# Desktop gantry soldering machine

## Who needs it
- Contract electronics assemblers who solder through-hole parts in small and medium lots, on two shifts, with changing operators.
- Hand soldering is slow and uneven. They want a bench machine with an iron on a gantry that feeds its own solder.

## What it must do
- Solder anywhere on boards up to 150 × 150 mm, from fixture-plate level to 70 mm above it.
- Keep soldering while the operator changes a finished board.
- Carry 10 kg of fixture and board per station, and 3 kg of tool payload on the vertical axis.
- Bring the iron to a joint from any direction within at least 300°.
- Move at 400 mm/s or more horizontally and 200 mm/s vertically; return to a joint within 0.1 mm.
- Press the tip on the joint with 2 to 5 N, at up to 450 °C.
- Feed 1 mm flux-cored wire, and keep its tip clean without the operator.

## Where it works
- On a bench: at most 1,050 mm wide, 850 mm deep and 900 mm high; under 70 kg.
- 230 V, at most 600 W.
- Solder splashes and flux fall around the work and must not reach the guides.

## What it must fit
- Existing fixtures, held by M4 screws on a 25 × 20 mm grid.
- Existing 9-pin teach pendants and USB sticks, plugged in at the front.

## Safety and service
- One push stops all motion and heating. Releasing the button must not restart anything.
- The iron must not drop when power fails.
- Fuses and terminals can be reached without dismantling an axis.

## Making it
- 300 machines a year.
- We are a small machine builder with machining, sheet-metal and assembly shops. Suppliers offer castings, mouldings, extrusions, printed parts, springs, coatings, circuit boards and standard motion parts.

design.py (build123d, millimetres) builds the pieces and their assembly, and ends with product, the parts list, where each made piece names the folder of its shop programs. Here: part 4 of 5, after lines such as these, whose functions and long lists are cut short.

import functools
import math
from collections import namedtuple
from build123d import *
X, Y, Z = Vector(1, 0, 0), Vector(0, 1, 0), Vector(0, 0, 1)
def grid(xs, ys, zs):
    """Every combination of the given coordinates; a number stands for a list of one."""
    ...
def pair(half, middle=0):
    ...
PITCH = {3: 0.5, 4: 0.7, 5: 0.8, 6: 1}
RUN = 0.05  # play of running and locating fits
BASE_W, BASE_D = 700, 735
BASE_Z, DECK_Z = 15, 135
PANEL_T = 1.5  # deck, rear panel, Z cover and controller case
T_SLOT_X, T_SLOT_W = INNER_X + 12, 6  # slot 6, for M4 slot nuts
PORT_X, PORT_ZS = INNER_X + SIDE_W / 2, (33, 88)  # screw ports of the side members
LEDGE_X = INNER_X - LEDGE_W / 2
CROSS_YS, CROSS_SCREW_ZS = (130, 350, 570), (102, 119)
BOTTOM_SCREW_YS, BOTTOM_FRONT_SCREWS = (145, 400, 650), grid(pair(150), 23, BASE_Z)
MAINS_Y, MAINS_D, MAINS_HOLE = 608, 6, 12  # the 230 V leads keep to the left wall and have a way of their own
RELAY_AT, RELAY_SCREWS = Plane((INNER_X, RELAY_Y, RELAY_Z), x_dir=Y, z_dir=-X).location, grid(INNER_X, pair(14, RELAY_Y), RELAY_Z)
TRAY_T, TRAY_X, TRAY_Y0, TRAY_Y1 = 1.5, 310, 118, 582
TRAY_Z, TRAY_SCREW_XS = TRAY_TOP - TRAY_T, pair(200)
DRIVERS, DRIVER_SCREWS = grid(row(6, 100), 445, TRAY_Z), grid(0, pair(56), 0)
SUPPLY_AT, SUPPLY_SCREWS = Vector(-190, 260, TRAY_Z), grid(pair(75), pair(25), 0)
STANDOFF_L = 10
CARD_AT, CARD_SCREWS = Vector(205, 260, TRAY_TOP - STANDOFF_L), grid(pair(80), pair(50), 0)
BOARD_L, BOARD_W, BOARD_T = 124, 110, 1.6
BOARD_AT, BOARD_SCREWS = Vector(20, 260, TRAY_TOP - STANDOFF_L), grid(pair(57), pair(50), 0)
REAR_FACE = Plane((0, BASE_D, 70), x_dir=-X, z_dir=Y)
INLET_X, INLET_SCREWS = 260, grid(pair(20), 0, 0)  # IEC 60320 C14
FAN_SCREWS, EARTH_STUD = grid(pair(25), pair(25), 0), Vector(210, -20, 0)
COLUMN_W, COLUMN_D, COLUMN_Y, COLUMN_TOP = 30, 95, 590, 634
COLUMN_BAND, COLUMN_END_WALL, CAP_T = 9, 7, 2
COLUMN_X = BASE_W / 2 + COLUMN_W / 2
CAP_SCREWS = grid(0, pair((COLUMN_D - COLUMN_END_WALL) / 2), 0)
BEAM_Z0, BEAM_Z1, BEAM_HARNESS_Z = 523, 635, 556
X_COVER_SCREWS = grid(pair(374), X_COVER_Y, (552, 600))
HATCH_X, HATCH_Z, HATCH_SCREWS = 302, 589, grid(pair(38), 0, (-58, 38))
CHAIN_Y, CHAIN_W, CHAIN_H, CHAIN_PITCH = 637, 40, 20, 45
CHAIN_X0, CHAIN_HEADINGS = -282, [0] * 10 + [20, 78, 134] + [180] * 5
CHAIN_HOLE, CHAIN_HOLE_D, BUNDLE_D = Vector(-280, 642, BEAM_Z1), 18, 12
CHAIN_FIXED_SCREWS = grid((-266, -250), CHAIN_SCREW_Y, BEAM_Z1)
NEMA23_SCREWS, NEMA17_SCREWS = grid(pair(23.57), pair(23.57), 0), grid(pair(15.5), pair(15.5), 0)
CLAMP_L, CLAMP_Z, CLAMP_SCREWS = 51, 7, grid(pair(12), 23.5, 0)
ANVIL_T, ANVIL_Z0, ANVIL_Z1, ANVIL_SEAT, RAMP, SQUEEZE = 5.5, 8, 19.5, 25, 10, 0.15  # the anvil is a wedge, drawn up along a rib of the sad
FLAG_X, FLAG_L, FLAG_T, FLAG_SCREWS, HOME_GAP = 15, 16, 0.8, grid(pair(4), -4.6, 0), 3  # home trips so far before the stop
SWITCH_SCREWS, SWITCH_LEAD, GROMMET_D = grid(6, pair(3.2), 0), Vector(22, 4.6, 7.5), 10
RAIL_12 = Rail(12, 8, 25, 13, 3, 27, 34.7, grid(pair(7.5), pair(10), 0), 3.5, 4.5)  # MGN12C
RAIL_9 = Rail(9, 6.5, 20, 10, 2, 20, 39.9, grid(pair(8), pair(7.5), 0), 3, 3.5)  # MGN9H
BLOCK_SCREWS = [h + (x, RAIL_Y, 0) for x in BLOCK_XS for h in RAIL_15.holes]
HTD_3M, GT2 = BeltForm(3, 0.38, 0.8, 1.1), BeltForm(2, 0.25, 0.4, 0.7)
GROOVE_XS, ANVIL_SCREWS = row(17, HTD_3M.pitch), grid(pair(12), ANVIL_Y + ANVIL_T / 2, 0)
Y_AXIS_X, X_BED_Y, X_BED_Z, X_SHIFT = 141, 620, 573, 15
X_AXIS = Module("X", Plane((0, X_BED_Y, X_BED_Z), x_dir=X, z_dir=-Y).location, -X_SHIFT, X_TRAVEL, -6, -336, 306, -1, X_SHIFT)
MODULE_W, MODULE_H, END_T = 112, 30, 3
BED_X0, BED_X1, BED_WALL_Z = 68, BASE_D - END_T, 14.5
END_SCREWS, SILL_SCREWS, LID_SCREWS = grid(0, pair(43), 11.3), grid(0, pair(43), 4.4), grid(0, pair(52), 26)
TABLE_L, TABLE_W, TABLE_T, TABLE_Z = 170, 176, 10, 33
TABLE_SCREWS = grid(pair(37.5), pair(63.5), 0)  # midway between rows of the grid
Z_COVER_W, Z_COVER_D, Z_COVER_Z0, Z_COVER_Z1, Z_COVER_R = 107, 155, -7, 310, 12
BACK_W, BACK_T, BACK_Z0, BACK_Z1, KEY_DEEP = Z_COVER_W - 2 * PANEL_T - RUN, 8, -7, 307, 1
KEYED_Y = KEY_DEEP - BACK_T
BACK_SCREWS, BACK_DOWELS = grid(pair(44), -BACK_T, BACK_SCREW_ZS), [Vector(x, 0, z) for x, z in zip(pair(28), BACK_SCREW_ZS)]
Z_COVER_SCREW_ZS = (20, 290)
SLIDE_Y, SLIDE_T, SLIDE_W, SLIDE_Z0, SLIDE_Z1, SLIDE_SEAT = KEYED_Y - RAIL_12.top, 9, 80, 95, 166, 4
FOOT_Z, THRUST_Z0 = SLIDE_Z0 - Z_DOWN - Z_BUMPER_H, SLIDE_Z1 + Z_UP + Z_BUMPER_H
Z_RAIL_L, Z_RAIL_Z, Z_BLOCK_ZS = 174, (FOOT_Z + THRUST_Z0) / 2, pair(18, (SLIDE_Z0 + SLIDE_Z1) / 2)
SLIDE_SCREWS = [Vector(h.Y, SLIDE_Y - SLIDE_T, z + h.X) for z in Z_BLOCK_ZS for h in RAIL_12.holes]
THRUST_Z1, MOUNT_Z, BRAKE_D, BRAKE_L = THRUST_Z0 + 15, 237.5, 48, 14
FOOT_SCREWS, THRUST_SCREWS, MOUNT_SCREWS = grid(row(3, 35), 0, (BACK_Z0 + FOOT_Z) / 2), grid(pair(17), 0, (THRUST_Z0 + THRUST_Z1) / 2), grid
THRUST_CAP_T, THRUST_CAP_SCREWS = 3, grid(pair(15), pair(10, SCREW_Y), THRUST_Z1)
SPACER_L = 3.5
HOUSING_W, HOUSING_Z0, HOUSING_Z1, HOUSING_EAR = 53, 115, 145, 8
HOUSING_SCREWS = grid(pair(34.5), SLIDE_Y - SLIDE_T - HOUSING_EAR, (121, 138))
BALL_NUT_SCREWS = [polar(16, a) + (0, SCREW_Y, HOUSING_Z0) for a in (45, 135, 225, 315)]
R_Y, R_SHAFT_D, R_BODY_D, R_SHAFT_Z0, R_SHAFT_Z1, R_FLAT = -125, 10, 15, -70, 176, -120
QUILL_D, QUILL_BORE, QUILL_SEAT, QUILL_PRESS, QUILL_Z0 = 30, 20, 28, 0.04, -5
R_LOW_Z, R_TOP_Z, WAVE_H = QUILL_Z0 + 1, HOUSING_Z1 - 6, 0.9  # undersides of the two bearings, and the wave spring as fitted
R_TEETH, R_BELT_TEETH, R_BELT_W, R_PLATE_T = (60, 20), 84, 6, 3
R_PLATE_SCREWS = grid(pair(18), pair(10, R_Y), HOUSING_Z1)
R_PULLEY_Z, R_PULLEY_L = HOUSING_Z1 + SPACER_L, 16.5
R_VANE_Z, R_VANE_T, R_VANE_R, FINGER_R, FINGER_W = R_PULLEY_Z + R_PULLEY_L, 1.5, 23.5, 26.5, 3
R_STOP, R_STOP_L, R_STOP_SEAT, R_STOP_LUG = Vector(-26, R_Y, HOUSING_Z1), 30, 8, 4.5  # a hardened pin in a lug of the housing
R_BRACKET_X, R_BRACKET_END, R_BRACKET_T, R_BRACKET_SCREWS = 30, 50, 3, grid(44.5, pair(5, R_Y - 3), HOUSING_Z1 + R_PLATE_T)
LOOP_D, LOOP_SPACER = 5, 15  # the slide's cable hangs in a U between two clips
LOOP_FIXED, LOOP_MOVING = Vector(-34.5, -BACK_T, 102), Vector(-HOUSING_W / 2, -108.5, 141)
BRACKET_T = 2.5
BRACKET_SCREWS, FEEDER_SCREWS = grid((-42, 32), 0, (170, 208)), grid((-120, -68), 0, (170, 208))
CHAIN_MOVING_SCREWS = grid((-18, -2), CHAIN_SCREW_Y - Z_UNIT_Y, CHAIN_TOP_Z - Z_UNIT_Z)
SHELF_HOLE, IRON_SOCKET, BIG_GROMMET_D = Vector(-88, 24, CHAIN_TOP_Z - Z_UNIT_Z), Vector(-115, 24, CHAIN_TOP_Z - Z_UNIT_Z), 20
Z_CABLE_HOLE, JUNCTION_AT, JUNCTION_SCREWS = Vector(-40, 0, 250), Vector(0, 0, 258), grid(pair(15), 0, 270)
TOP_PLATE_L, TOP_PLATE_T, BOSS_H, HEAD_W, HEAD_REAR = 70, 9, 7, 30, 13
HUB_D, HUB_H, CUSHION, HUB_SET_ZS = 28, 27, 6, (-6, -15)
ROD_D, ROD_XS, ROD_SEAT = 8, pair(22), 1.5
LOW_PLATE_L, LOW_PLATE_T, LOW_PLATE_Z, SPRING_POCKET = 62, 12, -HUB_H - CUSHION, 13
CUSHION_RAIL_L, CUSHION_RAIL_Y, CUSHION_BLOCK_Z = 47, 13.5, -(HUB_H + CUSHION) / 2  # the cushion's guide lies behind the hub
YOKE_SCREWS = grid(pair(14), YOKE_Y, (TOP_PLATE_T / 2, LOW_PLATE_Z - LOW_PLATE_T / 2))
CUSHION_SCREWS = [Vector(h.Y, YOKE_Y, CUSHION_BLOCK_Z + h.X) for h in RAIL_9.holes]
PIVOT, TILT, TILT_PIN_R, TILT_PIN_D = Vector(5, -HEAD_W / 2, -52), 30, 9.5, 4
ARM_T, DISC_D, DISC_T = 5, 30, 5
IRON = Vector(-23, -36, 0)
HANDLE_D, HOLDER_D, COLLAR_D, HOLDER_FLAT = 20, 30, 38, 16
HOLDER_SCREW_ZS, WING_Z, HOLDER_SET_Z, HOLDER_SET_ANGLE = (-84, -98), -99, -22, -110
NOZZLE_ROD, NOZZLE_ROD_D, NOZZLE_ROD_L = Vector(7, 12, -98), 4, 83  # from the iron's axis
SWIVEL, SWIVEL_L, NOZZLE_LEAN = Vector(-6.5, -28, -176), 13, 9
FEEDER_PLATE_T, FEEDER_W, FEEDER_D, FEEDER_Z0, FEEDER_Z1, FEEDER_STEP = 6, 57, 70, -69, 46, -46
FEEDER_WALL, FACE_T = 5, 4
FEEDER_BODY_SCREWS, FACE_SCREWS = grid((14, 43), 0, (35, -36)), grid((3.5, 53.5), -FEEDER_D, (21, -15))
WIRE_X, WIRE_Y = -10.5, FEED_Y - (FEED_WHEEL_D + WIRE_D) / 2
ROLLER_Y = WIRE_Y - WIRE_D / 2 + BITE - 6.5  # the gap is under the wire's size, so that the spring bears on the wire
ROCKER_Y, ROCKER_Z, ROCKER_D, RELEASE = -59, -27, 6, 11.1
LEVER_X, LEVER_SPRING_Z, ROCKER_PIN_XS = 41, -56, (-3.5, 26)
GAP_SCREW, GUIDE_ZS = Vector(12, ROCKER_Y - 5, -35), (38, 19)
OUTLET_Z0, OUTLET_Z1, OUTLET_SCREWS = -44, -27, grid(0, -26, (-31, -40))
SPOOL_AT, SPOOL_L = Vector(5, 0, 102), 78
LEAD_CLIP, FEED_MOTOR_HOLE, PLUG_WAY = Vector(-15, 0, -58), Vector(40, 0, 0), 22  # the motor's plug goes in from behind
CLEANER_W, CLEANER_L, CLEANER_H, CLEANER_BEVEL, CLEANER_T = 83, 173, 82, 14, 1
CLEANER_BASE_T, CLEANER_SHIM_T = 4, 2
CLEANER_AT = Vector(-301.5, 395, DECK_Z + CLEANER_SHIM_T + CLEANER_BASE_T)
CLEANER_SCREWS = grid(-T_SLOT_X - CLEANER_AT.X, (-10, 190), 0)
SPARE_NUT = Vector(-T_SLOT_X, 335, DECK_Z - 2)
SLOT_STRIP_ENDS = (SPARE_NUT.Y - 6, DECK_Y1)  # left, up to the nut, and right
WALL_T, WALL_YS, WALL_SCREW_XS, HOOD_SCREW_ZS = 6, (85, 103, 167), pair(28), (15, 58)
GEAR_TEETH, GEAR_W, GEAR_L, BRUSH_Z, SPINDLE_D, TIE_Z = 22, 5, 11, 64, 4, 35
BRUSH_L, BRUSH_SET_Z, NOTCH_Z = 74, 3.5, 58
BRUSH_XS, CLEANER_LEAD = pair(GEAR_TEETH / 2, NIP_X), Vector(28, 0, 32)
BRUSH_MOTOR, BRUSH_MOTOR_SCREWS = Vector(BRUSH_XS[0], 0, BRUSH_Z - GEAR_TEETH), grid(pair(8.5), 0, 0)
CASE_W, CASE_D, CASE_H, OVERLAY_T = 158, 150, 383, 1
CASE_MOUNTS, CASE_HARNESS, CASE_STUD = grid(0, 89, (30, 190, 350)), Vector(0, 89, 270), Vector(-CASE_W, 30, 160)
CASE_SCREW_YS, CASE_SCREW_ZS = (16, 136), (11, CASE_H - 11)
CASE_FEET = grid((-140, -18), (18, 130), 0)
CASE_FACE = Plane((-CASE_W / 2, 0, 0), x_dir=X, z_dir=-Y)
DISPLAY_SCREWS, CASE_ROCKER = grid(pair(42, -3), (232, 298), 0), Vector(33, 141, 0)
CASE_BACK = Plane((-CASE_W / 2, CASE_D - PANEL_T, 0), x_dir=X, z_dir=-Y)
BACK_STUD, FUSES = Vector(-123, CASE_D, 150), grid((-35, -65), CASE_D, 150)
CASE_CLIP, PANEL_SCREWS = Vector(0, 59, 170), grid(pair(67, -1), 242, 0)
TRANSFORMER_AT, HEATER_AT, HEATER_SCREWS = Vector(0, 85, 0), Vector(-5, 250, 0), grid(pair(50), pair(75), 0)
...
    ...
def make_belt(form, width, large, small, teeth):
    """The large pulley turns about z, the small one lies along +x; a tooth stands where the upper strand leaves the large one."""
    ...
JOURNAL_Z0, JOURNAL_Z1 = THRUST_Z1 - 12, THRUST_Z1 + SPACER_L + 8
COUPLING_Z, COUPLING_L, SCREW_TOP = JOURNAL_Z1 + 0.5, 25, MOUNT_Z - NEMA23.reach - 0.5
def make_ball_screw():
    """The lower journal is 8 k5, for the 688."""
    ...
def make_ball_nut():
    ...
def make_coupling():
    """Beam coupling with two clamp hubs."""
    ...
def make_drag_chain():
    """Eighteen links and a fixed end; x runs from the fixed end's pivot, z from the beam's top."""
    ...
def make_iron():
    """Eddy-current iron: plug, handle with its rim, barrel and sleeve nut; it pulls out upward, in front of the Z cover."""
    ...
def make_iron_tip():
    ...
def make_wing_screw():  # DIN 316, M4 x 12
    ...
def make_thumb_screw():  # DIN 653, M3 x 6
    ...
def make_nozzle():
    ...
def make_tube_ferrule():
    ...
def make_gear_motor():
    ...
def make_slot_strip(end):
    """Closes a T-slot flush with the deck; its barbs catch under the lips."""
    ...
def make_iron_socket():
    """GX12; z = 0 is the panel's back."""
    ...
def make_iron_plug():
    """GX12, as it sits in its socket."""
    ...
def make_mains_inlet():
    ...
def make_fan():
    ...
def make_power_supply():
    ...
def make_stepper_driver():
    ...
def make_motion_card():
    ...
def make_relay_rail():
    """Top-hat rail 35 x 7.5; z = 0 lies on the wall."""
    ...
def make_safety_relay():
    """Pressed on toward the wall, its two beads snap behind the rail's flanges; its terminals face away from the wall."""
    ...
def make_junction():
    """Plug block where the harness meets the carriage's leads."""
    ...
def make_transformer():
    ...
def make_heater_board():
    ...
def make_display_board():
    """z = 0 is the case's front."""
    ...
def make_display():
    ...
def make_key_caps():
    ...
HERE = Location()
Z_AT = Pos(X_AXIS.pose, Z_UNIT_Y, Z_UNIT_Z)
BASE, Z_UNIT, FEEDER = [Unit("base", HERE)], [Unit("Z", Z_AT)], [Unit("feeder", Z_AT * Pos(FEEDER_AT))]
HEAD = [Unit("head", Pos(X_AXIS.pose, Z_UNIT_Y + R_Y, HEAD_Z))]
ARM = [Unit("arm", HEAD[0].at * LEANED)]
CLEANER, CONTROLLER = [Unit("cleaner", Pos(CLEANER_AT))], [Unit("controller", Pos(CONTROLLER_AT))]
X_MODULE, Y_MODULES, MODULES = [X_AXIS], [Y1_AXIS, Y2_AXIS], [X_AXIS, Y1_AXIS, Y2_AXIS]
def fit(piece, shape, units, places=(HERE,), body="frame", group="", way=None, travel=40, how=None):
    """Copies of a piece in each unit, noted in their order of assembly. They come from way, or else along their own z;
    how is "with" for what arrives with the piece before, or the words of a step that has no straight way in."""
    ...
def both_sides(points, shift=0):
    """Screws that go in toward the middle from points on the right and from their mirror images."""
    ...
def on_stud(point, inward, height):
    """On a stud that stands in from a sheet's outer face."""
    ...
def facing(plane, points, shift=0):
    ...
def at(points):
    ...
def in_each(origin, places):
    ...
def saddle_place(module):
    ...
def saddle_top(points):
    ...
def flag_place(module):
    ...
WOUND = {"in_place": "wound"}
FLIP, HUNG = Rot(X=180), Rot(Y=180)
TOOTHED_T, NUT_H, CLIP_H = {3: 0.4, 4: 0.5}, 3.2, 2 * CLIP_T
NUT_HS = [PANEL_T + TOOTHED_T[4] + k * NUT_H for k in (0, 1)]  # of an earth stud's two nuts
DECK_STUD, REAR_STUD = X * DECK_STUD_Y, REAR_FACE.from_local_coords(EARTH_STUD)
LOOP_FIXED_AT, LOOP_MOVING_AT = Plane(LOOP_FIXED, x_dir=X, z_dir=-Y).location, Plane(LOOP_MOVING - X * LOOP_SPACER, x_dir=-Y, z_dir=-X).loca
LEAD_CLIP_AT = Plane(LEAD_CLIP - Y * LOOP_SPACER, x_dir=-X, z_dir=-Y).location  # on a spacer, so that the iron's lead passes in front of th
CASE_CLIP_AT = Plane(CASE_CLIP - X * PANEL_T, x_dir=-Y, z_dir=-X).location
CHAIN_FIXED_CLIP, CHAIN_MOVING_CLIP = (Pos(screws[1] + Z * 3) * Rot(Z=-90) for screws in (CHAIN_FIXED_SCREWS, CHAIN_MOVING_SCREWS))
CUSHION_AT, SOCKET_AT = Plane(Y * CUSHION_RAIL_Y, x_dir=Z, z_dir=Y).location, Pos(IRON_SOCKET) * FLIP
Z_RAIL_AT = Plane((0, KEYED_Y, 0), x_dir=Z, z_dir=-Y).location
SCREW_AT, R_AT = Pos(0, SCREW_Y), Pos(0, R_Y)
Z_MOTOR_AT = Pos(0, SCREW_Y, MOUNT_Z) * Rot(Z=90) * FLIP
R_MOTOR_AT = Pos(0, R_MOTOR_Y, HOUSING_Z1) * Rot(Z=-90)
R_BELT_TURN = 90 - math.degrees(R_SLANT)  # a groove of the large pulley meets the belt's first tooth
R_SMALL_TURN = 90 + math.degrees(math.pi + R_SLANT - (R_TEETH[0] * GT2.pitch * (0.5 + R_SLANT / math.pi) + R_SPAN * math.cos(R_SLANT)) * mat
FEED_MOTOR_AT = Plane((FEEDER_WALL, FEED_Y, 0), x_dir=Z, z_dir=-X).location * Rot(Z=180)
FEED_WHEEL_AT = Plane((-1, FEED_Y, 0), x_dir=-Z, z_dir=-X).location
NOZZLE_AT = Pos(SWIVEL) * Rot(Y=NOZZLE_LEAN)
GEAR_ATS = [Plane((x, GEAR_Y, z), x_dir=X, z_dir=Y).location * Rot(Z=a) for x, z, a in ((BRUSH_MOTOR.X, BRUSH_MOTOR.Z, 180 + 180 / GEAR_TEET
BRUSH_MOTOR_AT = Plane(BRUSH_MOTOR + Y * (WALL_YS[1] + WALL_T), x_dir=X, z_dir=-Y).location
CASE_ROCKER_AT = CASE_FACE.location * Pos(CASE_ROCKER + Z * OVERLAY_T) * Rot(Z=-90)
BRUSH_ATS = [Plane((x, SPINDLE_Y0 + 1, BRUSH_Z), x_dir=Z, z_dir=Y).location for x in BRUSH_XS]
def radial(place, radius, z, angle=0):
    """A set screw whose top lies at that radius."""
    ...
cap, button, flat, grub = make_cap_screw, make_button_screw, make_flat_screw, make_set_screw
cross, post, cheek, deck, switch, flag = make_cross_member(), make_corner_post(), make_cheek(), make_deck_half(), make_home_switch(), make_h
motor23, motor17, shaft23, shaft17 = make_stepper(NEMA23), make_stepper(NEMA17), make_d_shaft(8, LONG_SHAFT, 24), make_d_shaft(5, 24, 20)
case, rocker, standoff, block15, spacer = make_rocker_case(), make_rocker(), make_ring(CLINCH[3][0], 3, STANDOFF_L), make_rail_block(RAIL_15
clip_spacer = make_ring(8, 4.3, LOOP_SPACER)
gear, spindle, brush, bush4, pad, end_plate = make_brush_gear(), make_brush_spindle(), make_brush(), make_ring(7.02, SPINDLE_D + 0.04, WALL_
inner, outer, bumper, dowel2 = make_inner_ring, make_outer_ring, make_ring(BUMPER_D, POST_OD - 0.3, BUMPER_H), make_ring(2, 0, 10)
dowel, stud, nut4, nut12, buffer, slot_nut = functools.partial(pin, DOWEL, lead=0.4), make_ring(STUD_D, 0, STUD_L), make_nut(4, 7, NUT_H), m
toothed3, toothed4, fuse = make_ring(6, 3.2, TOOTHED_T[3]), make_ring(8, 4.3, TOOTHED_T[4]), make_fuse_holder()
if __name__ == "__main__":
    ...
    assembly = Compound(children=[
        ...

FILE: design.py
        *fit("Dowel 4x12", dowel(12), X_MODULE, [X_AXIS.at.inverse() * Z_AT * p for p in aimed(BACK_DOWELS, Y, 6)], "{} saddle", "{} saddle"),  # Dowel 4x12
        *fit("Y saddle", make_y_saddle(), Y_MODULES, in_each(saddle_place, [HERE]), "{} saddle", "{} saddle"),  # Y saddle
        *fit("Belt clamp", make_belt_clamp(), MODULES, in_each(saddle_place, [HERE]), "{} saddle", "{} saddle", -Z),  # Belt clamp
        *fit("Flat screw M3x12", flat(3, 12), X_MODULE, saddle_top(CLAMP_SCREWS), "{} saddle", "{} saddle"),  # Flat screw M3x12
        *fit("Flat screw M3x10", flat(3, 10), Y_MODULES, saddle_top(CLAMP_SCREWS), "{} saddle", "{} saddle"),  # Flat screw M3x10
        *fit("Belt anvil", make_belt_anvil(), MODULES, in_each(saddle_place, [HERE]), "{} saddle", "{} saddle", -Z),  # Belt anvil
        *fit("Button screw M3x12", button(3, 12), MODULES, in_each(saddle_place, at(moved(ANVIL_SCREWS, Z * ANVIL_SEAT))), "{} saddle", "{} saddle"),  # Button screw M3x12
        *fit("Home flag", flag, MODULES, in_each(flag_place, [HERE]), "{} saddle", "{} saddle", -Z),  # Home flag
        *fit("Button screw M3x5", button(3, 5), MODULES, in_each(flag_place, aimed(FLAG_SCREWS, Z, -FLAG_T)), "{} saddle", "{} saddle"),  # Button screw M3x5
        *fit("Flat screw M3x10", flat(3, 10), X_MODULE, saddle_top(moved(BLOCK_SCREWS, X * X_SHIFT)), "{} saddle"),  # Flat screw M3x10
        *fit("Flat screw M3x8", flat(3, 8), Y_MODULES, saddle_top(BLOCK_SCREWS), "{} saddle"),  # Flat screw M3x8
        *fit("Y cover", make_y_cover(), Y_MODULES),  # Y cover

        *fit("Y end plate", end_plate, Y_MODULES, [Pos(X * (BED_X0 - END_T))], way=-X, travel=80),  # Y end plate
        *fit("Y end plate", end_plate, Y_MODULES, [Pos(X * BED_X1)], way=X),  # Y end plate
        *fit("End screw", cap(4, 10), Y_MODULES, aimed(END_SCREWS, X, BED_X0 - END_T) + aimed(END_SCREWS, -X, -BASE_D), travel=80),  # End screw
        *fit("Button screw M3x10", button(3, 10), Y_MODULES, aimed(LID_SCREWS + SILL_SCREWS, X, BED_X0 - END_T) + aimed(LID_SCREWS + SILL_SCREWS, -X, -BASE_D), travel=80),  # Button screw M3x10
        *fit("Table", make_table(), Y_MODULES, in_each(saddle_place, [Pos(Z * TABLE_Z)]), "{} saddle"),  # Table
        *fit("Screw M5x12", cap(5, 12), Y_MODULES, in_each(saddle_place, at(moved(TABLE_SCREWS, Z * (TABLE_Z + TABLE_T - 6)))), "{} saddle"),  # Screw M5x12

        *fit("Slot nut", slot_nut, BASE, at([SPARE_NUT]), way=Y, travel=420),  # Slot nut
        *fit("Set screw M4x6", grub(4, 6), BASE, at([SPARE_NUT + Z * 1.5])),  # Set screw M4x6
        *fit("Slot nut", slot_nut, CLEANER, at([Vector(p.X, p.Y, DECK_Z - 2 - CLEANER_AT.Z) for p in CLEANER_SCREWS]), way=Y, travel=380),  # Slot nut
        *fit("Left slot strip", make_slot_strip(SLOT_STRIP_ENDS[0]), BASE, [Pos(X * -T_SLOT_X)]),  # Left slot strip
        *fit("Right slot strip", make_slot_strip(SLOT_STRIP_ENDS[1]), BASE, [Pos(X * T_SLOT_X)]),  # Right slot strip
        *fit("Cleaner shim", make_cleaner_shim(), CLEANER),  # Cleaner shim
        *fit("Cleaner base", make_cleaner_base(), CLEANER, group="cleaner"),  # Cleaner base
        *fit("Cleaner bulkhead", make_cleaner_bulkhead(), CLEANER, [Pos(Y * WALL_YS[0])], group="bulkhead"),  # Cleaner bulkhead
        *fit("Spindle bush", bush4, CLEANER, aimed(grid(BRUSH_XS, WALL_YS[0] + WALL_T, BRUSH_Z), Y), group="bulkhead"),  # Spindle bush
        *fit("Tie rod", make_tie_rod(), CLEANER, [aim((0, WALL_YS[0], TIE_Z), Y)], group="bulkhead"),  # Tie rod
        *fit("Flat screw M3x12", flat(3, 12), CLEANER, [aim((0, WALL_YS[0] + WALL_T, TIE_Z), -Y)], group="bulkhead"),  # Flat screw M3x12
        *fit("Cleaner motor wall", make_cleaner_motor_wall(), CLEANER, [Pos(Y * WALL_YS[1])], group="motor wall"),  # Cleaner motor wall
        *fit("Spindle bush", bush4, CLEANER, aimed(grid(BRUSH_XS, WALL_YS[1] + WALL_T, BRUSH_Z), Y), group="motor wall"),  # Spindle bush
        *fit("Brush motor", make_gear_motor(), CLEANER, [BRUSH_MOTOR_AT], group="motor wall", way=Y),  # Brush motor
        *fit("Brush motor shaft", make_d_shaft(4, 12, 8, 10), CLEANER, [BRUSH_MOTOR_AT * Rot(Z=-180 - 180 / GEAR_TEETH)], "brush motor", "motor wall", how="with"),  # Brush motor shaft
        *fit("Flat screw M3x10", flat(3, 10), CLEANER, aimed(moved(BRUSH_MOTOR_SCREWS, BRUSH_MOTOR), Y, WALL_YS[1]), group="motor wall"),  # Flat screw M3x10
        *fit("Brush gear", gear, CLEANER, GEAR_ATS[:1], "brush motor", "motor wall", -Y),  # Brush gear
        *fit("Set screw M3x5", grub(3, 5), CLEANER, [radial(GEAR_ATS[0], 6.5, GEAR_L - 3)], "brush motor", "motor wall"),  # Set screw M3x5
        *fit("Cleaner rear wall", make_cleaner_rear_wall(), CLEANER, [Pos(Y * WALL_YS[2])], group="cleaner", travel=100),  # Cleaner rear wall
        *fit("Wall grommet", make_grommet(GROMMET_D, 7, 14, WALL_T), CLEANER, aimed([CLEANER_LEAD + Y * CLEANER_L], -Y), group="cleaner"),  # Wall grommet
        *fit("Flat screw M3x10", flat(3, 10), CLEANER, aimed(WALL_SCREWS, Z, -CLEANER_BASE_T), group="cleaner"),  # Flat screw M3x10
        *fit("Brush gear", gear, CLEANER, GEAR_ATS[1:2], "left brush", "cleaner", Z, 50),  # Brush gear
        *fit("Brush spindle", spindle, CLEANER, [aim((BRUSH_XS[0], SPINDLE_Y0, BRUSH_Z), -Y)], "left brush", "cleaner", -Y, 140),  # Brush spindle
        *fit("Set screw M3x5", grub(3, 5), CLEANER, [radial(GEAR_ATS[1], 7, GEAR_L - 3)], "left brush", "cleaner"),  # Set screw M3x5
        *fit("Brush", brush, CLEANER, BRUSH_ATS[:1], "left brush", "cleaner", -Y, 110),  # Brush
        *fit("Set screw M3x4", grub(3, 4), CLEANER, [radial(BRUSH_ATS[0], 6, BRUSH_SET_Z)], "left brush", "cleaner"),  # Set screw M3x4
        *fit("Brush gear", gear, CLEANER, GEAR_ATS[2:], "right brush", "cleaner", X, 60),  # Brush gear
        *fit("Brush spindle", spindle, CLEANER, [aim((BRUSH_XS[1], SPINDLE_Y0, BRUSH_Z), -Y)], "right brush", "cleaner", -Y, 140),  # Brush spindle
        *fit("Set screw M3x5", grub(3, 5), CLEANER, [radial(GEAR_ATS[2], 7, GEAR_L - 3)], "right brush", "cleaner"),  # Set screw M3x5
        *fit("Brush", brush, CLEANER, BRUSH_ATS[1:], "right brush", "cleaner", -Y, 110),  # Brush
        *fit("Set screw M3x4", grub(3, 4), CLEANER, [radial(BRUSH_ATS[1], 6, BRUSH_SET_Z)], "right brush", "cleaner"),  # Set screw M3x4
        *fit("Cleaner hood", make_cleaner_hood(), CLEANER, group="cleaner", travel=100),  # Cleaner hood
        *fit("Button screw M3x6", button(3, 6), CLEANER, both_sides(grid(CLEANER_W / 2, HOOD_SCREW_YS, HOOD_SCREW_ZS)), group="cleaner"),  # Button screw M3x6
        *fit("Cleaner tray", make_cleaner_tray(), CLEANER, group="cleaner", way=-Y, travel=120),  # Cleaner tray
        *fit("Thumb screw", make_thumb_screw(), CLEANER, [aim(Z * TIE_Z, Y)], group="cleaner"),  # Thumb screw
        *fit("Button screw M4x12", button(4, 12), CLEANER, at(CLEANER_SCREWS), travel=100),  # Button screw M4x12

        *fit("X cover", make_x_cover(), BASE, way=-Y),  # X cover
        *fit("Button screw M4x16", button(4, 16), BASE, aimed(X_COVER_SCREWS, Y)),  # Button screw M4x16
        *fit("Motor hatch", make_motor_hatch(), BASE, [Pos(HATCH_X, COLUMN_Y + COLUMN_D, HATCH_Z)], way=Y),  # Motor hatch
        *fit("Button screw M3x6", button(3, 6), BASE, aimed(moved(HATCH_SCREWS, Vector(HATCH_X, COLUMN_Y + COLUMN_D + CAP_T, HATCH_Z)), -Y)),  # Button screw M3x6
        *fit("Column cap", make_column_cap(), BASE, at(grid(pair(COLUMN_X), COLUMN_Y + COLUMN_D / 2, COLUMN_TOP))),  # Column cap
        *fit("Button screw M3x8", button(3, 8), BASE, at([p + Vector(x, COLUMN_Y + COLUMN_D / 2, COLUMN_TOP + CAP_T) for x in pair(COLUMN_X) for p in CAP_SCREWS])),  # Button screw M3x8

        *fit("Z back plate", make_z_back_plate(), Z_UNIT, body="X saddle", group="Z unit"),  # Z back plate
        *fit("Z rail", make_rail(RAIL_12, Z_RAIL_L), Z_UNIT, [Z_RAIL_AT * Pos(X * Z_RAIL_Z)], "X saddle", "Z unit"),  # Z rail
        *fit("Screw M3x8", cap(3, 8), Z_UNIT, aimed(grid(0, KEYED_Y - RAIL_12.height + RAIL_12.sunk, rail_holes(RAIL_12, Z_RAIL_L, Z_RAIL_Z)), Y), "X saddle", "Z unit"),  # Screw M3x8
        *fit("Block 12", make_rail_block(RAIL_12), Z_UNIT, [Z_RAIL_AT * Pos(X * z) for z in Z_BLOCK_ZS], "Z slide", "Z unit", -Z, 200),  # Block 12
        *fit("Home switch", switch, Z_UNIT, [Z_SWITCH], "X saddle", "Z unit"),  # Home switch
        *fit("Button screw M3x6", button(3, 6), Z_UNIT, [Z_SWITCH * Pos(p + Z * 2) for p in SWITCH_SCREWS], "X saddle", "Z unit"),  # Button screw M3x6
        *fit("Plate grommet", make_grommet(CHAIN_HOLE_D, 14, 22, BACK_T), Z_UNIT, aimed([Z_CABLE_HOLE], -Y), "X saddle", "Z unit"),  # Plate grommet
        *fit("Cable clip 5", make_p_clip(LOOP_D), Z_UNIT, [LOOP_FIXED_AT], "X saddle", "Z unit"),  # Cable clip 5
        *fit("Button screw M4x8", button(4, 8), Z_UNIT, [LOOP_FIXED_AT * Pos(Z * CLIP_H)], "X saddle", "Z unit"),  # Button screw M4x8
        *fit("Z slide", make_z_slide(), Z_UNIT, body="Z slide", group="Z slide"),  # Z slide
        *fit("Home flag", flag, Z_UNIT, [Z_FLAG], "Z slide", "Z slide", Y),  # Home flag
        *fit("Button screw M3x5", button(3, 5), Z_UNIT, [Z_FLAG * p for p in aimed(FLAG_SCREWS, Z, -FLAG_T)], "Z slide", "Z slide"),  # Button screw M3x5
        *fit("Screw M3x8", cap(3, 8), Z_UNIT, aimed(SLIDE_SCREWS, Y, SLIDE_SEAT), "Z slide", "Z unit"),  # Screw M3x8
        *fit("R housing", make_r_housing(), Z_UNIT, body="Z slide", group="Z drive"),  # R housing
        *fit("R quill", make_r_quill(), Z_UNIT, [R_AT], "Z slide", "Z drive", -Z),  # R quill
        *fit("Stop pin", dowel(R_STOP_L), Z_UNIT, at([R_STOP - Z * R_STOP_SEAT]), "Z slide", "Z drive"),  # Stop pin
        *fit("Ball screw", make_ball_screw(), Z_UNIT, [SCREW_AT], "Z screw", "ball screw"),  # Ball screw
        *fit("Ball nut", make_ball_nut(), Z_UNIT, [SCREW_AT * Pos(Z * HOUSING_Z0)], "Z slide", "ball screw", how="with"),  # Ball nut
        *fit("Screw M4x16", cap(4, 16), Z_UNIT, aimed(BALL_NUT_SCREWS, Z, -10), "Z slide", "Z drive", travel=130),  # Screw M4x16
        *fit("Bearing 6900 outer", outer("6900"), Z_UNIT, [R_AT * Pos(Z * R_TOP_Z)], "Z slide", "Z drive", travel=100),  # Bearing 6900 outer
        *fit("Bearing 6900 inner", inner("6900"), Z_UNIT, [R_AT * Pos(Z * R_TOP_Z)], "R shaft", "Z drive", how="with"),  # Bearing 6900 inner
        *fit("R shaft", make_r_shaft(), Z_UNIT, [R_AT * Rot(Z=R_FLAT)], "R shaft", "R shaft"),  # R shaft
        *fit("Circlip", make_clip(14.3, 18.2, 1), Z_UNIT, [R_AT * Pos(Z * (R_LOW_Z - 1))], "R shaft", "R shaft", X),  # Circlip
        *fit("Bearing 6802 outer", outer("6802"), Z_UNIT, [R_AT * Pos(Z * R_LOW_Z)], "Z slide", "R shaft", travel=190),  # Bearing 6802 outer
        *fit("Bearing 6802 inner", inner("6802"), Z_UNIT, [R_AT * Pos(Z * R_LOW_Z)], "R shaft", "R shaft", how="with"),  # Bearing 6802 inner
        *fit("Wave spring", make_ring(23.6, QUILL_BORE, WAVE_H), Z_UNIT, [R_AT * Pos(Z * (R_LOW_Z + 5))], "Z slide", "R shaft", travel=190),  # Wave spring
        *fit("R motor plate", make_r_motor_plate(), Z_UNIT, body="Z slide", group="R motor"),  # R motor plate
        *fit("Stepper 42", motor17, Z_UNIT, [R_MOTOR_AT], "Z slide", "R motor", -Z),  # Stepper 42
        *fit("Stepper 42 shaft", shaft17, Z_UNIT, [R_MOTOR_AT], "R motor", "R motor", how="with"),  # Stepper 42 shaft
        *fit("Screw M3x6", cap(3, 6), Z_UNIT, [R_MOTOR_AT * Pos(p + Z * R_PLATE_T) for p in NEMA17_SCREWS], "Z slide", "R motor"),  # Screw M3x6
        *fit("R motor pulley", make_r_pulley(R_TEETH[1], 5, 14, -90 - R_SMALL_TURN), Z_UNIT, [Pos(0, R_MOTOR_Y, R_PULLEY_Z) * Rot(Z=R_SMALL_TURN)], "R motor", "R motor"),  # R motor pulley
        *fit("Set screw M3x5", grub(3, 5), Z_UNIT, [radial(R_MOTOR_AT, 7, SPACER_L + R_SET_Z)], "R motor", "R motor"),  # Set screw M3x5
        *fit("Flat screw M3x10", flat(3, 10), Z_UNIT, at(moved(R_PLATE_SCREWS, Z * R_PLATE_T)), "Z slide", "Z drive", travel=100),  # Flat screw M3x10
        *fit("Bearing spacer", spacer, Z_UNIT, [R_AT * Pos(Z * HOUSING_Z1)], "R shaft", "Z drive", travel=100),  # Bearing spacer
        *fit("R pulley", make_r_pulley(R_TEETH[0], R_SHAFT_D, 22, R_FLAT - R_BELT_TURN), Z_UNIT, [R_AT * Pos(Z * R_PULLEY_Z) * Rot(Z=R_BELT_TURN)], "R shaft", "Z drive", travel=100),  # R pulley
        *fit("Set screw M3x6", grub(3, 6), Z_UNIT, [radial(R_AT, 10.5, R_PULLEY_Z + R_SET_Z, R_FLAT)], "R shaft", "Z drive", travel=80),  # Set screw M3x6
        *fit("R belt", make_belt(GT2, R_BELT_W, *R_TEETH, R_BELT_TEETH), Z_UNIT, [R_AT * Pos(Z * (R_PULLEY_Z + 4.5)) * Rot(Z=90)], "Z slide", "Z drive", how=WOUND),  # R belt
        *fit("R vane", make_r_vane(), Z_UNIT, [R_AT * Pos(Z * R_VANE_Z)], "R shaft", "Z drive", travel=80),  # R vane
        *fit("Bearing nut", make_nut(10, 16, 8), Z_UNIT, [R_AT * Pos(Z * (R_VANE_Z + R_VANE_T))], "R shaft", "Z drive", travel=80),  # Bearing nut
        *fit("R switch bracket", make_r_switch_bracket(), Z_UNIT, body="Z slide", group="R switch"),  # R switch bracket
        *fit("Home switch", switch, Z_UNIT, [R_SWITCH], "Z slide", "R switch"),  # Home switch
        *fit("Button screw M3x5", button(3, 5), Z_UNIT, [R_SWITCH * Pos(p + Z * 2) for p in SWITCH_SCREWS], "Z slide", "R switch"),  # Button screw M3x5
        *fit("Button screw M3x6", button(3, 6), Z_UNIT, at(moved(R_BRACKET_SCREWS, Z * R_BRACKET_T)), "Z slide", "Z drive", travel=90),  # Button screw M3x6
        *fit("Z bearing block", make_z_bearing_block(), Z_UNIT, body="X saddle", group="Z bearing"),  # Z bearing block
        *fit("Z bumper", pad, Z_UNIT, [Pos(18, SLIDE_Y - SLIDE_T / 2, THRUST_Z0)], "X saddle", "Z bearing", -Z),  # Z bumper
        *fit("Bearing 6900 outer", outer("6900"), Z_UNIT, [SCREW_AT * Pos(Z * JOURNAL_Z0)], "X saddle", "Z bearing"),  # Bearing 6900 outer
        *fit("Bearing 6900 inner", inner("6900"), Z_UNIT, [SCREW_AT * Pos(Z * JOURNAL_Z0)], "Z screw", "Z bearing", how="with"),  # Bearing 6900 inner
        *fit("Bearing 6900 outer", outer("6900"), Z_UNIT, [SCREW_AT * Pos(Z * (JOURNAL_Z0 + 6))], "X saddle", "Z bearing"),  # Bearing 6900 outer
        *fit("Bearing 6900 inner", inner("6900"), Z_UNIT, [SCREW_AT * Pos(Z * (JOURNAL_Z0 + 6))], "Z screw", "Z bearing", how="with"),  # Bearing 6900 inner
        *fit("Z bearing cap", make_z_bearing_cap(), Z_UNIT, body="X saddle", group="Z bearing"),  # Z bearing cap
        *fit("Button screw M3x8", button(3, 8), Z_UNIT, at(moved(THRUST_CAP_SCREWS, Z * THRUST_CAP_T)), "X saddle", "Z bearing"),  # Button screw M3x8
        *fit("Bearing spacer", spacer, Z_UNIT, [SCREW_AT * Pos(Z * THRUST_Z1)], "Z screw", "Z drive"),  # Bearing spacer
        *fit("Bearing nut", make_nut(10, 16, 8), Z_UNIT, [SCREW_AT * Pos(Z * (THRUST_Z1 + SPACER_L))], "Z screw", "Z drive"),  # Bearing nut
        *fit("Coupling", make_coupling(), Z_UNIT, [SCREW_AT * Pos(Z * COUPLING_Z)], "Z screw", "Z drive"),  # Coupling
        *fit("Z foot", make_z_foot(), Z_UNIT, body="X saddle", group="Z foot"),  # Z foot
        *fit("Z bumper", pad, Z_UNIT, [Pos(18, SLIDE_Y - SLIDE_T / 2, FOOT_Z) * FLIP], "X saddle", "Z foot", Z),  # Z bumper
        *fit("Bearing 688 outer", outer("688"), Z_UNIT, [SCREW_AT * Pos(Z * (FOOT_Z - 5.5))], "X saddle", "Z foot"),  # Bearing 688 outer
        *fit("Bearing 688 inner", inner("688"), Z_UNIT, [SCREW_AT * Pos(Z * (FOOT_Z - 5.5))], "Z screw", "Z foot", how="with"),  # Bearing 688 inner
        *fit("Screw M4x16", cap(4, 16), Z_UNIT, aimed(HOUSING_SCREWS, Y), "Z slide", "Z unit", travel=130),  # Screw M4x16
        *fit("Z motor mount", make_z_motor_mount(), Z_UNIT, body="X saddle", group="Z unit", how={"path": [[0, -2 * KEY_DEEP, 0], [0, 0, 80]]}),  # Z motor mount
        *fit("Flat screw M4x16", flat(4, 16), Z_UNIT, aimed(THRUST_SCREWS + MOUNT_SCREWS, -Y), "X saddle", "Z unit"),  # Flat screw M4x16
        *fit("Flat screw M3x16", flat(3, 16), Z_UNIT, aimed(FOOT_SCREWS, -Y), "X saddle", "Z unit"),  # Flat screw M3x16
        *fit("Brake stepper", make_brake_stepper(), Z_UNIT, [Z_MOTOR_AT], "X saddle", "Z unit", Z, 90),  # Brake stepper
        *fit("Brake stepper shaft", make_d_shaft(8, NEMA23.reach, 15), Z_UNIT, [Z_MOTOR_AT], "Z screw", "Z unit", how="with"),  # Brake stepper shaft
        *fit("Screw M4x12", cap(4, 12), Z_UNIT, [Z_MOTOR_AT * p for p in aimed(NEMA23_SCREWS, Z, -5)], "X saddle", "Z unit", travel=70),  # Screw M4x12
        *fit("Clip spacer", clip_spacer, Z_UNIT, aimed([LOOP_MOVING], X), "Z slide", "Z unit"),  # Clip spacer
        *fit("Cable clip 5", make_p_clip(LOOP_D), Z_UNIT, [LOOP_MOVING_AT], "Z slide", "Z unit"),  # Cable clip 5
        *fit("Button screw M4x25", button(4, 25), Z_UNIT, [LOOP_MOVING_AT * Pos(Z * CLIP_H)], "Z slide", "Z unit"),  # Button screw M4x25
        *fit("Carriage bracket", make_carriage_bracket(), Z_UNIT, body="X saddle", group="bracket"),  # Carriage bracket
        *fit("Clinch nut M4", make_clinch_nut(4), Z_UNIT, aimed(CHAIN_MOVING_SCREWS, Z, -BRACKET_T), "X saddle", "bracket"),  # Clinch nut M4
        *fit("Iron socket", make_iron_socket(), Z_UNIT, [SOCKET_AT], "X saddle", "bracket", Z),  # Iron socket
        *fit("Panel nut M12", nut12, Z_UNIT, [SOCKET_AT * Pos(Z * BRACKET_T)], "X saddle", "bracket", travel=70),  # Panel nut M12
        *fit("Button screw M4x10", button(4, 10), Z_UNIT, aimed(BRACKET_SCREWS, -Y, -BRACKET_T), "X saddle", "Z unit", travel=100),  # Button screw M4x10
        *fit("Shelf grommet", make_grommet(BIG_GROMMET_D, 15, 25, BRACKET_T), Z_UNIT, at([SHELF_HOLE]), "X saddle", "Z unit"),  # Shelf grommet
        *fit("Junction", make_junction(), Z_UNIT, [Pos(JUNCTION_AT)], "X saddle", "Z unit", Y, 100),  # Junction
        *fit("Button screw M3x10", button(3, 10), Z_UNIT, aimed(JUNCTION_SCREWS, -Y, -3), "X saddle", "Z unit", travel=100),  # Button screw M3x10

        *fit("Feeder body", make_feeder_body(), FEEDER, body="X saddle", group="feeder"),  # Feeder body
        *fit("Stepper 42", motor17, FEEDER, [FEED_MOTOR_AT], "X saddle", "feeder", X, 90),  # Stepper 42
        *fit("Stepper 42 shaft", shaft17, FEEDER, [FEED_MOTOR_AT], "feed wheel", "feeder", how="with"),  # Stepper 42 shaft
        *fit("Flat screw M3x8", flat(3, 8), FEEDER, aimed(FEED_MOTOR_SCREWS, X), "X saddle", "feeder"),  # Flat screw M3x8
        *fit("Feed wheel", make_feed_wheel(), FEEDER, [FEED_WHEEL_AT], "feed wheel", "feeder"),  # Feed wheel
        *fit("Set screw M3x4", grub(3, 4), FEEDER, [radial(FEED_WHEEL_AT, 6, 4)], "feed wheel", "feeder", travel=80),  # Set screw M3x4
        *fit("Wire guide", make_wire_guide(), FEEDER, [Plane((0, WIRE_Y, z), x_dir=Y, z_dir=-X).location for z in GUIDE_ZS], "X saddle", "feeder"),  # Wire guide
        *fit("Outlet block", make_outlet_block(), FEEDER, body="X saddle", group="feeder", way=-X),  # Outlet block
        *fit("Screw M3x20", cap(3, 20), FEEDER, aimed(OUTLET_SCREWS, X, -14), "X saddle", "feeder"),  # Screw M3x20
        *fit("Pinch spring", make_pinch_spring(), FEEDER, [aim((LEVER_X, FEEDER_STEP + 8, LEVER_SPRING_Z), Y)], "X saddle", "feeder"),  # Pinch spring
        *fit("Release lever", make_release_lever(), FEEDER, body="lever", group="feeder", way=-Y),  # Release lever
        *fit("Rocker shaft", make_rocker_shaft(), FEEDER, [Plane((-6, ROCKER_Y, ROCKER_Z), x_dir=-Z, z_dir=X).location], "lever", "pinch arm"),  # Rocker shaft
        *fit("Pinch arm", make_pinch_arm(), FEEDER, body="lever", group="pinch arm", way=-X),  # Pinch arm
        *fit("Cross pin", dowel2, FEEDER, [aim((ROCKER_PIN_XS[0], ROCKER_Y + 5, ROCKER_Z), Y)], "lever", "pinch arm"),  # Cross pin
        *fit("Bearing 624 outer", outer("624"), FEEDER, [aim((-8, ROLLER_Y, 0), X)], "pinch roller", "pinch arm"),  # Bearing 624 outer
        *fit("Bearing 624 inner", inner("624"), FEEDER, [aim((-8, ROLLER_Y, 0), X)], "lever", "pinch arm", how="with"),  # Bearing 624 inner
        *fit("Screw M4x12", cap(4, 12), FEEDER, [aim((-13, ROLLER_Y, 0), X)], "lever", "pinch arm"),  # Screw M4x12
        *fit("Cross pin", dowel2, FEEDER, [aim((ROCKER_PIN_XS[1], ROCKER_Y + 5, ROCKER_Z), Y)], "lever", "feeder"),  # Cross pin
        *fit("Feeder face", make_feeder_face(), FEEDER, body="X saddle", group="feeder", way=-Y),  # Feeder face
        *fit("Button screw M3x8", button(3, 8), FEEDER, aimed(FACE_SCREWS, Y, -FACE_T), "X saddle", "feeder"),  # Button screw M3x8
        *fit("Gap screw", grub(4, 10), FEEDER, [aim(GAP_SCREW - Y * 10, Y)], "X saddle", "feeder"),  # Gap screw
        *fit("Feeder plate", make_feeder_plate(), FEEDER, body="X saddle", group="feeder", way=Y),  # Feeder plate
        *fit("Flat screw M4x12", flat(4, 12), FEEDER, aimed(FEEDER_BODY_SCREWS, -Y, -FEEDER_PLATE_T), "X saddle", "feeder"),  # Flat screw M4x12
        *fit("Clip spacer", clip_spacer, FEEDER, aimed([LEAD_CLIP], Y), "X saddle", "feeder"),  # Clip spacer
        *fit("Cable clip 5", make_p_clip(LOOP_D), FEEDER, [LEAD_CLIP_AT], "X saddle", "feeder", -X),  # Cable clip 5
        *fit("Button screw M4x25", button(4, 25), FEEDER, [LEAD_CLIP_AT * Pos(Z * CLIP_H)], "X saddle", "feeder", travel=80),  # Button screw M4x25
        *fit("Tube ferrule", make_tube_ferrule(), FEEDER, [Pos(WIRE_X, WIRE_Y)], "X saddle", "feeder", -Z, 70),  # Tube ferrule
        *fit("Thumb screw", make_thumb_screw(), FEEDER, [aim((WIRE_X - 8, WIRE_Y, (OUTLET_Z0 + OUTLET_Z1) / 2), X)], "X saddle", "feeder"),  # Thumb screw
        *fit("Spool pin", make_spool_pin(), FEEDER, [aim(SPOOL_AT, Y)], "X saddle", "feeder"),  # Spool pin
        *fit("Spool collar", make_spool_collar(), FEEDER, aimed([SPOOL_AT], Y, -SPOOL_L), "X saddle", "feeder"),  # Spool collar
        *fit("Screw M5x16", cap(5, 16), FEEDER, aimed([SPOOL_AT], Y, -SPOOL_L - 6) + aimed([SPOOL_AT], -Y, -FEEDER_PLATE_T), "X saddle", "feeder"),  # Screw M5x16
        *fit("Button screw M4x8", button(4, 8), Z_UNIT, aimed(FEEDER_SCREWS, -Y, -BRACKET_T), "X saddle", "Z unit", travel=100),  # Button screw M4x8
        *fit("Iron plug", make_iron_plug(), Z_UNIT, [SOCKET_AT], "X saddle", "Z unit"),  # Iron plug
        *fit("Screw M4x16", cap(4, 16), Z_UNIT, aimed(BACK_SCREWS, Y), "X saddle", travel=150),  # Screw M4x16
        *fit("Drag chain", make_drag_chain(), BASE, [Pos(CHAIN_X0, CHAIN_Y, BEAM_Z1)], way=Y, travel=80),  # Drag chain
        *fit("Button screw M4x8", button(4, 8), BASE, [Pos(CHAIN_FIXED_SCREWS[0] + Z * 3)]),  # Button screw M4x8
        *fit("Cable clip 12", make_p_clip(BUNDLE_D), BASE, [CHAIN_FIXED_CLIP]),  # Cable clip 12
        *fit("Button screw M4x10", button(4, 10), BASE, [CHAIN_FIXED_CLIP * Pos(Z * CLIP_H)]),  # Button screw M4x10
        *fit("Button screw M4x8", button(4, 8), Z_UNIT, [Pos(CHAIN_MOVING_SCREWS[0] + Z * 3)], "X saddle", travel=90),  # Button screw M4x8
        *fit("Cable clip 12", make_p_clip(BUNDLE_D), Z_UNIT, [CHAIN_MOVING_CLIP], "X saddle", travel=90),  # Cable clip 12
        *fit("Button screw M4x10", button(4, 10), Z_UNIT, [CHAIN_MOVING_CLIP * Pos(Z * CLIP_H)], "X saddle", travel=90),  # Button screw M4x10
        *fit("Z cover", make_z_cover(), Z_UNIT, body="X saddle", group="Z cover"),  # Z cover
        *fit("Z lid", make_z_lid(), Z_UNIT, body="X saddle", group="Z cover"),  # Z lid
        *fit("Button screw M3x6", button(3, 6), Z_UNIT, both_sides(grid(Z_COVER_W / 2, -BACK_T / 2, Z_COVER_SCREW_ZS)), "X saddle"),  # Button screw M3x6

        *fit("Head low plate", make_head_low_plate(), HEAD, body="head", group="head"),  # Head low plate
        *fit("Tilt pin", dowel(12), ARM, aimed([PIVOT + Z * TILT_PIN_R], Y, 7.3), "head", "head"),  # Tilt pin
        *fit("Guide rod", make_guide_rod(), HEAD, at(grid(ROD_XS, 0, ROD_Z0)), "head", "head"),  # Guide rod
        *fit("Screw M5x12", cap(5, 12), HEAD, aimed(grid(ROD_XS, 0, LOW_PLATE_Z - LOW_PLATE_T), Z, 5.5), "head", "head"),  # Screw M5x12
        *fit("Head yoke", make_head_yoke(), HEAD, body="head", group="head", way=Y),  # Head yoke
        *fit("Screw M3x20", cap(3, 20), HEAD, aimed([p for p in YOKE_SCREWS if p.Z < 0], -Y), "head", "head"),  # Screw M3x20
        *fit("Head hub", make_head_hub(), HEAD, body="R shaft", group="hub"),  # Head hub
        *fit("Cushion rail", make_rail(RAIL_9, CUSHION_RAIL_L), HEAD, [CUSHION_AT * Pos(X * -HUB_H / 2)], "R shaft", "hub"),  # Cushion rail
        *fit("Screw M3x8", cap(3, 8), HEAD, aimed(CUSHION_RAIL_SCREWS, -Y, RAIL_9.sunk - RAIL_9.height), "R shaft", "hub"),  # Screw M3x8
        *fit("Block 9", make_rail_block(RAIL_9), HEAD, [CUSHION_AT * Pos(X * CUSHION_BLOCK_Z)], "head", "hub", Z, 60),  # Block 9
        *fit("Screw M3x6", cap(3, 6), HEAD, aimed(CUSHION_SCREWS, -Y), "head", "head"),  # Screw M3x6

        *fit("Cushion spring", make_cushion_spring(), HEAD, body="R shaft", group="head"),  # Cushion spring
        *fit("Head top plate", make_head_top_plate(), HEAD, body="head", group="head"),  # Head top plate
        *fit("Screw M5x16", cap(5, 16), HEAD, at(grid(ROD_XS, 0, TOP_PLATE_T)), "head", "head"),  # Screw M5x16
        *fit("Screw M3x20", cap(3, 20), HEAD, aimed([p for p in YOKE_SCREWS if p.Z > 0], -Y), "head", "head"),  # Screw M3x20
        *fit("Set screw M4x8", grub(4, 8), HEAD, [radial(HERE, 12.5, z, R_FLAT) for z in HUB_SET_ZS], "R shaft"),  # Set screw M4x8
        *fit("Iron holder", make_iron_holder(), ARM, [Pos(IRON)], "iron", "iron"),  # Iron holder
        *fit("Nozzle rod", make_nozzle_rod(), ARM, [Pos(IRON + NOZZLE_ROD) * FLIP], "iron", "iron"),  # Nozzle rod
        *fit("Tilt arm", make_tilt_arm(), ARM, body="iron", group="iron", way=Y),  # Tilt arm
        *fit("Screw M4x10", cap(4, 10), ARM, aimed(grid(IRON.X, PIVOT.Y, HOLDER_SCREW_ZS), -Y), "iron", "iron"),  # Screw M4x10
        *fit("Iron", make_iron(), ARM, [Pos(IRON)], "iron", "iron", Z, 200),  # Iron
        *fit("Iron tip", make_iron_tip(), ARM, [Pos(IRON)], "iron", "iron", how="with"),  # Iron tip
        *fit("Wing screw", make_wing_screw(), ARM, [Pos(IRON) * Plane((s * (HANDLE_D / 2 + 12), 0, WING_Z), x_dir=Y, z_dir=X * s).location for s in (-1, 1)], "iron", "iron"),  # Wing screw
        *fit("Set screw M4x5", grub(4, 5), ARM, [radial(Pos(IRON), HOLDER_D / 2, HOLDER_SET_Z, HOLDER_SET_ANGLE)], "iron", "iron"),  # Set screw M4x5
        *fit("Nozzle block", make_nozzle_block(), ARM, [Pos(SWIVEL)], "iron", "iron", -Z),  # Nozzle block
        *fit("Set screw M3x6", grub(3, 6), ARM, [aim(SWIVEL + Vector(NOZZLE_ROD_X - 8, 4, 0), X)], "iron", "iron"),  # Set screw M3x6
        *fit("Nozzle swivel", make_nozzle_swivel(), ARM, [NOZZLE_AT * Rot(X=90)], "nozzle", "iron"),  # Nozzle swivel
        *fit("Screw M4x12", cap(4, 12), ARM, aimed([SWIVEL], -Y, -8), "nozzle", "iron"),  # Screw M4x12
        *fit("Nozzle", make_nozzle(), ARM, [NOZZLE_AT * Pos(Y * -8)], "nozzle", "iron"),  # Nozzle
        *fit("Thumb screw", make_thumb_screw(), ARM, [radial(NOZZLE_AT * Pos(Y * -8), 8, 0)], "nozzle", "iron"),  # Thumb screw
        *fit("Tilt disc", make_tilt_disc(), ARM, aimed([PIVOT], Y, -ARM_T), "head", "iron", X),  # Tilt disc
        *fit("Screw M5x20", cap(5, 20), ARM, aimed([PIVOT], Y, -ARM_T - DISC_T), "head"),  # Screw M5x20

        *fit("Controller case", make_controller_case(), CONTROLLER, group="controller"),  # Controller case
        *fit("Case grommet", make_grommet(BIG_GROMMET_D, 15, 25, PANEL_T), CONTROLLER, aimed([CASE_HARNESS], -X), group="controller"),  # Case grommet
        *fit("Stud", stud, CONTROLLER, on_stud(CASE_STUD, X, 0), group="controller", way=-X),  # Stud
        *fit("Toothed washer M4", toothed4, CONTROLLER, on_stud(CASE_STUD, X, PANEL_T), group="controller"),  # Toothed washer M4
        *fit("Earth nut", nut4, CONTROLLER, on_stud(CASE_STUD, X, NUT_HS[0]), group="controller"),  # Earth nut
        *fit("Earth nut", nut4, CONTROLLER, on_stud(CASE_STUD, X, NUT_HS[1]), group="controller"),  # Earth nut
        *fit("Stud", stud, CONTROLLER, on_stud(CASE_CLIP, -X, 0), group="controller", way=X),  # Stud
        *fit("Cable clip 6", make_p_clip(MAINS_D), CONTROLLER, [CASE_CLIP_AT], group="controller"),  # Cable clip 6
        *fit("Nut M4", nut4, CONTROLLER, [CASE_CLIP_AT * Pos(Z * CLIP_H)], group="controller"),  # Nut M4
        *fit("Clinch nut M3", make_clinch_nut(3), CONTROLLER, aimed(on(CASE_FACE, PANEL_SCREWS), -Y, -PANEL_T), group="controller"),  # Clinch nut M3
        *fit("Standoff", standoff, CONTROLLER, aimed(on(CASE_FACE, DISPLAY_SCREWS), -Y), group="controller", way=-Y),  # Standoff
        *fit("Controller panel", make_controller_panel(), CONTROLLER, group="controller", way=-Y),  # Controller panel
        *fit("Panel screw", button(3, 6), CONTROLLER, facing(CASE_FACE, PANEL_SCREWS, OVERLAY_T), group="controller"),  # Panel screw
        *fit("Display board", make_display_board(), CONTROLLER, [CASE_FACE.location], group="controller", way=Y, travel=170),  # Display board
        *fit("Display", make_display(), CONTROLLER, [CASE_FACE.location], group="controller", how="with"),  # Display
        *fit("Key caps", make_key_caps(), CONTROLLER, [CASE_FACE.location], group="controller", how="with"),  # Key caps
        *fit("Screw M3x6", cap(3, 6), CONTROLLER, aimed(on(CASE_FACE, DISPLAY_SCREWS), -Y, -STANDOFF_L - BOARD_T), group="controller", travel=160),  # Screw M3x6
        *fit("Red switch", case, CONTROLLER, [CASE_ROCKER_AT], group="controller"),  # Red switch
        *fit("Red rocker", rocker, CONTROLLER, [CASE_ROCKER_AT], group="controller", how="with"),  # Red rocker
        *fit("Controller back", make_controller_back(), CONTROLLER, group="controller back"),  # Controller back
        *fit("Standoff", standoff, CONTROLLER, facing(CASE_BACK, moved(HEATER_SCREWS, HEATER_AT), -PANEL_T), group="controller back", way=Y),  # Standoff
        *fit("Clinch nut M3", make_clinch_nut(3), CONTROLLER, aimed(CASE_FEET, -Z, -PANEL_T), group="controller back", travel=20),  # Clinch nut M3
        *fit("Clinch nut M3", make_clinch_nut(3), CONTROLLER, [Pos(X * -CASE_W / 2) * p * FLIP for p in both_sides(grid(CASE_W / 2, CASE_SCREW_YS, CASE_SCREW_ZS), 2 * PANEL_T + RUN)], group="controller back", travel=20),  # Clinch nut M3
        *fit("Stud", stud, CONTROLLER, on_stud(BACK_STUD, -Y, 0), group="controller back", way=Y),  # Stud
        *fit("Toothed washer M4", toothed4, CONTROLLER, on_stud(BACK_STUD, -Y, PANEL_T), group="controller back"),  # Toothed washer M4
        *fit("Earth nut", nut4, CONTROLLER, on_stud(BACK_STUD, -Y, NUT_HS[0]), group="controller back"),  # Earth nut
        *fit("Earth nut", nut4, CONTROLLER, on_stud(BACK_STUD, -Y, NUT_HS[1]), group="controller back"),  # Earth nut
        *fit("Primary fuse", fuse, CONTROLLER, aimed(FUSES[:1], -Y), group="controller back", travel=50),  # Primary fuse
        *fit("Secondary fuse", fuse, CONTROLLER, aimed(FUSES[1:], -Y), group="controller back", travel=50),  # Secondary fuse
        *fit("Panel nut M12", nut12, CONTROLLER, aimed(FUSES, Y, -PANEL_T), group="controller back"),  # Panel nut M12
        *fit("Heater board", make_heater_board(), CONTROLLER, facing(CASE_BACK, [HEATER_AT], STANDOFF_L - PANEL_T), group="controller back", travel=160),  # Heater board
        *fit("Screw M3x6", cap(3, 6), CONTROLLER, facing(CASE_BACK, moved(HEATER_SCREWS, HEATER_AT), STANDOFF_L - PANEL_T + BOARD_T), group="controller back", travel=160),  # Screw M3x6
        *fit("Transformer", make_transformer(), CONTROLLER, facing(CASE_BACK, [TRANSFORMER_AT]), group="controller back", travel=160),  # Transformer
        *fit("Screw M6x55", cap(6, 55), CONTROLLER, aimed(on(CASE_BACK, [TRANSFORMER_AT]), -Y, -PANEL_T), group="controller back", travel=70),  # Screw M6x55
        *fit("Nut M6", make_nut(6, 10, 5.2), CONTROLLER, facing(CASE_BACK, [TRANSFORMER_AT], 44), group="controller back", travel=120),  # Nut M6
        *fit("Controller foot", make_rubber_foot(15, 8, 3, 3), CONTROLLER, aimed(CASE_FEET, Z), group="controller back"),  # Controller foot
        *fit("Screw M3x6", cap(3, 6), CONTROLLER, aimed(CASE_FEET, Z, -3), group="controller back"),  # Screw M3x6
        *fit("Button screw M3x6", button(3, 6), CONTROLLER, [Pos(X * -CASE_W / 2) * p for p in both_sides(grid(CASE_W / 2, CASE_SCREW_YS, CASE_SCREW_ZS))], group="controller"),  # Button screw M3x6
        *fit("Screw M5x10", cap(5, 10), CONTROLLER, aimed(CASE_MOUNTS, X, -PANEL_T), travel=180),  # Screw M5x10

        *fit("Tray", make_tray(), BASE, group="tray"),  # Tray
        *fit("Standoff", standoff, BASE, aimed(BOARD_POSTS, Z, STANDOFF_L), group="tray", way=Z),  # Standoff
        *fit("Clinch nut M3", make_clinch_nut(3), BASE, at(DRIVER_NUTS), group="tray"),  # Clinch nut M3
        *fit("Power supply", make_power_supply(), BASE, [Pos(SUPPLY_AT) * HUNG], group="tray"),  # Power supply
        *fit("Button screw M4x5", button(4, 5), BASE, at(moved(SUPPLY_SCREWS, SUPPLY_AT + Z * TRAY_T)), group="tray"),  # Button screw M4x5
        *fit("Stepper driver", make_stepper_driver(), BASE, [Pos(p) * HUNG for p in DRIVERS], group="tray"),  # Stepper driver
        *fit("Motion card", make_motion_card(), BASE, [Pos(CARD_AT) * FLIP], group="tray"),  # Motion card
        *fit("Interface board", make_interface_board(), BASE, [Pos(BOARD_AT) * FLIP], group="tray"),  # Interface board
        *fit("Screw M3x6", cap(3, 6), BASE, aimed(BOARD_POSTS, Z, -BOARD_T), group="tray"),  # Screw M3x6
        *fit("Screw M3x8", cap(3, 8), BASE, aimed(DRIVER_NUTS, Z, -TRAY_T - 3), group="tray"),  # Screw M3x8
        *fit("Button screw M4x8", button(4, 8), BASE, aimed(grid(TRAY_SCREW_XS, CROSS_YS, TRAY_Z), Z), travel=90),  # Button screw M4x8
        *fit("Relay rail", make_relay_rail(), BASE, [RELAY_AT]),  # Relay rail
        *fit("Button screw M4x6", button(4, 6), BASE, aimed(RELAY_SCREWS, X, -1)),  # Button screw M4x6
        *fit("Safety relay", make_safety_relay(), BASE, [RELAY_AT]),  # Safety relay

        *fit("Rear panel", make_rear_panel(), BASE, group="rear panel"),  # Rear panel
        *fit("Mains inlet", make_mains_inlet(), BASE, facing(REAR_FACE, [X * INLET_X]), group="rear panel", travel=50),  # Mains inlet
        *fit("Flat screw M3x10", flat(3, 10), BASE, facing(REAR_FACE, moved(INLET_SCREWS, X * INLET_X), 3), group="rear panel"),  # Flat screw M3x10
        *fit("Fan", make_fan(), BASE, [REAR_FACE.location * Pos(Z * -PANEL_T) * FLIP], group="rear panel"),  # Fan
        *fit("Screw M3x35", cap(3, 35), BASE, facing(REAR_FACE, FAN_SCREWS), group="rear panel", travel=50),  # Screw M3x35
        *fit("Lock nut M3", make_lock_nut(), BASE, aimed(on(REAR_FACE, moved(INLET_SCREWS, X * INLET_X) + moved(FAN_SCREWS, Z * -25)), Y, -PANEL_T), group="rear panel"),  # Lock nut M3
        *fit("Stud", stud, BASE, on_stud(REAR_STUD, -Y, 0), group="rear panel", way=Y),  # Stud
        *fit("Toothed washer M4", toothed4, BASE, on_stud(REAR_STUD, -Y, PANEL_T), group="rear panel"),  # Toothed washer M4
        *fit("Earth nut", nut4, BASE, on_stud(REAR_STUD, -Y, NUT_HS[0]), group="rear panel"),  # Earth nut
        *fit("Earth nut", nut4, BASE, on_stud(REAR_STUD, -Y, NUT_HS[1]), group="rear panel"),  # Earth nut
        *fit("Screw M6x12", cap(6, 12), BASE, aimed(grid(pair(PORT_X), BASE_D, PORT_ZS), -Y)),  # Screw M6x12
        *fit("Bottom cover", make_bottom_cover(), BASE, way=-Z),  # Bottom cover
        *fit("Button screw M4x6", button(4, 6), BASE, aimed(grid(pair(LEDGE_X), BOTTOM_SCREW_YS, BASE_Z) + BOTTOM_FRONT_SCREWS, Z)),  # Button screw M4x6
    ])

    # ==================================================================== what the pieces are
    def made(material, finish, *names):
        return {name: {"folder": name.lower().replace(" ", "_"), "material": material, "finish": finish} for name in names}

    def bought(what, material, finish, grams, threads=(), **more):
        return {"bought": what, "material": material, "finish": finish, "grams": grams, **({"threads": list(threads)} if threads else {}), **more}

    def thread(d, points, way, length, male=False, pitch=None):
        return [{"male": male, "d": d, "pitch": pitch or PITCH[d], "from": list(p), "to": list(p + way * length)} for p in points]

    ORIGIN, ALU, BRIGHT, BLACK = [Vector()], "#d9dad7 anodised aluminium", "aluminium", "black plastic"
    STANDARDS = {"Screw": "ISO4762", "Button screw": "ISO7380", "Flat screw": "ISO10642", "Set screw": "ISO4026", "Dowel": "ISO2338"}
    STEPPER_57, STEPPER_42 = "hybrid stepper motor 57 x 56 with socket, 1.8 degrees, 2.8 A, 1.2 N m", "hybrid stepper motor 42 x 40 with socket, 1.8 degrees, 1.7 A, 0.42 N m"
    BRAKE_STEPPER = STEPPER_57 + ", with a spring-applied brake 24 V 7 W, 0.32 N m"
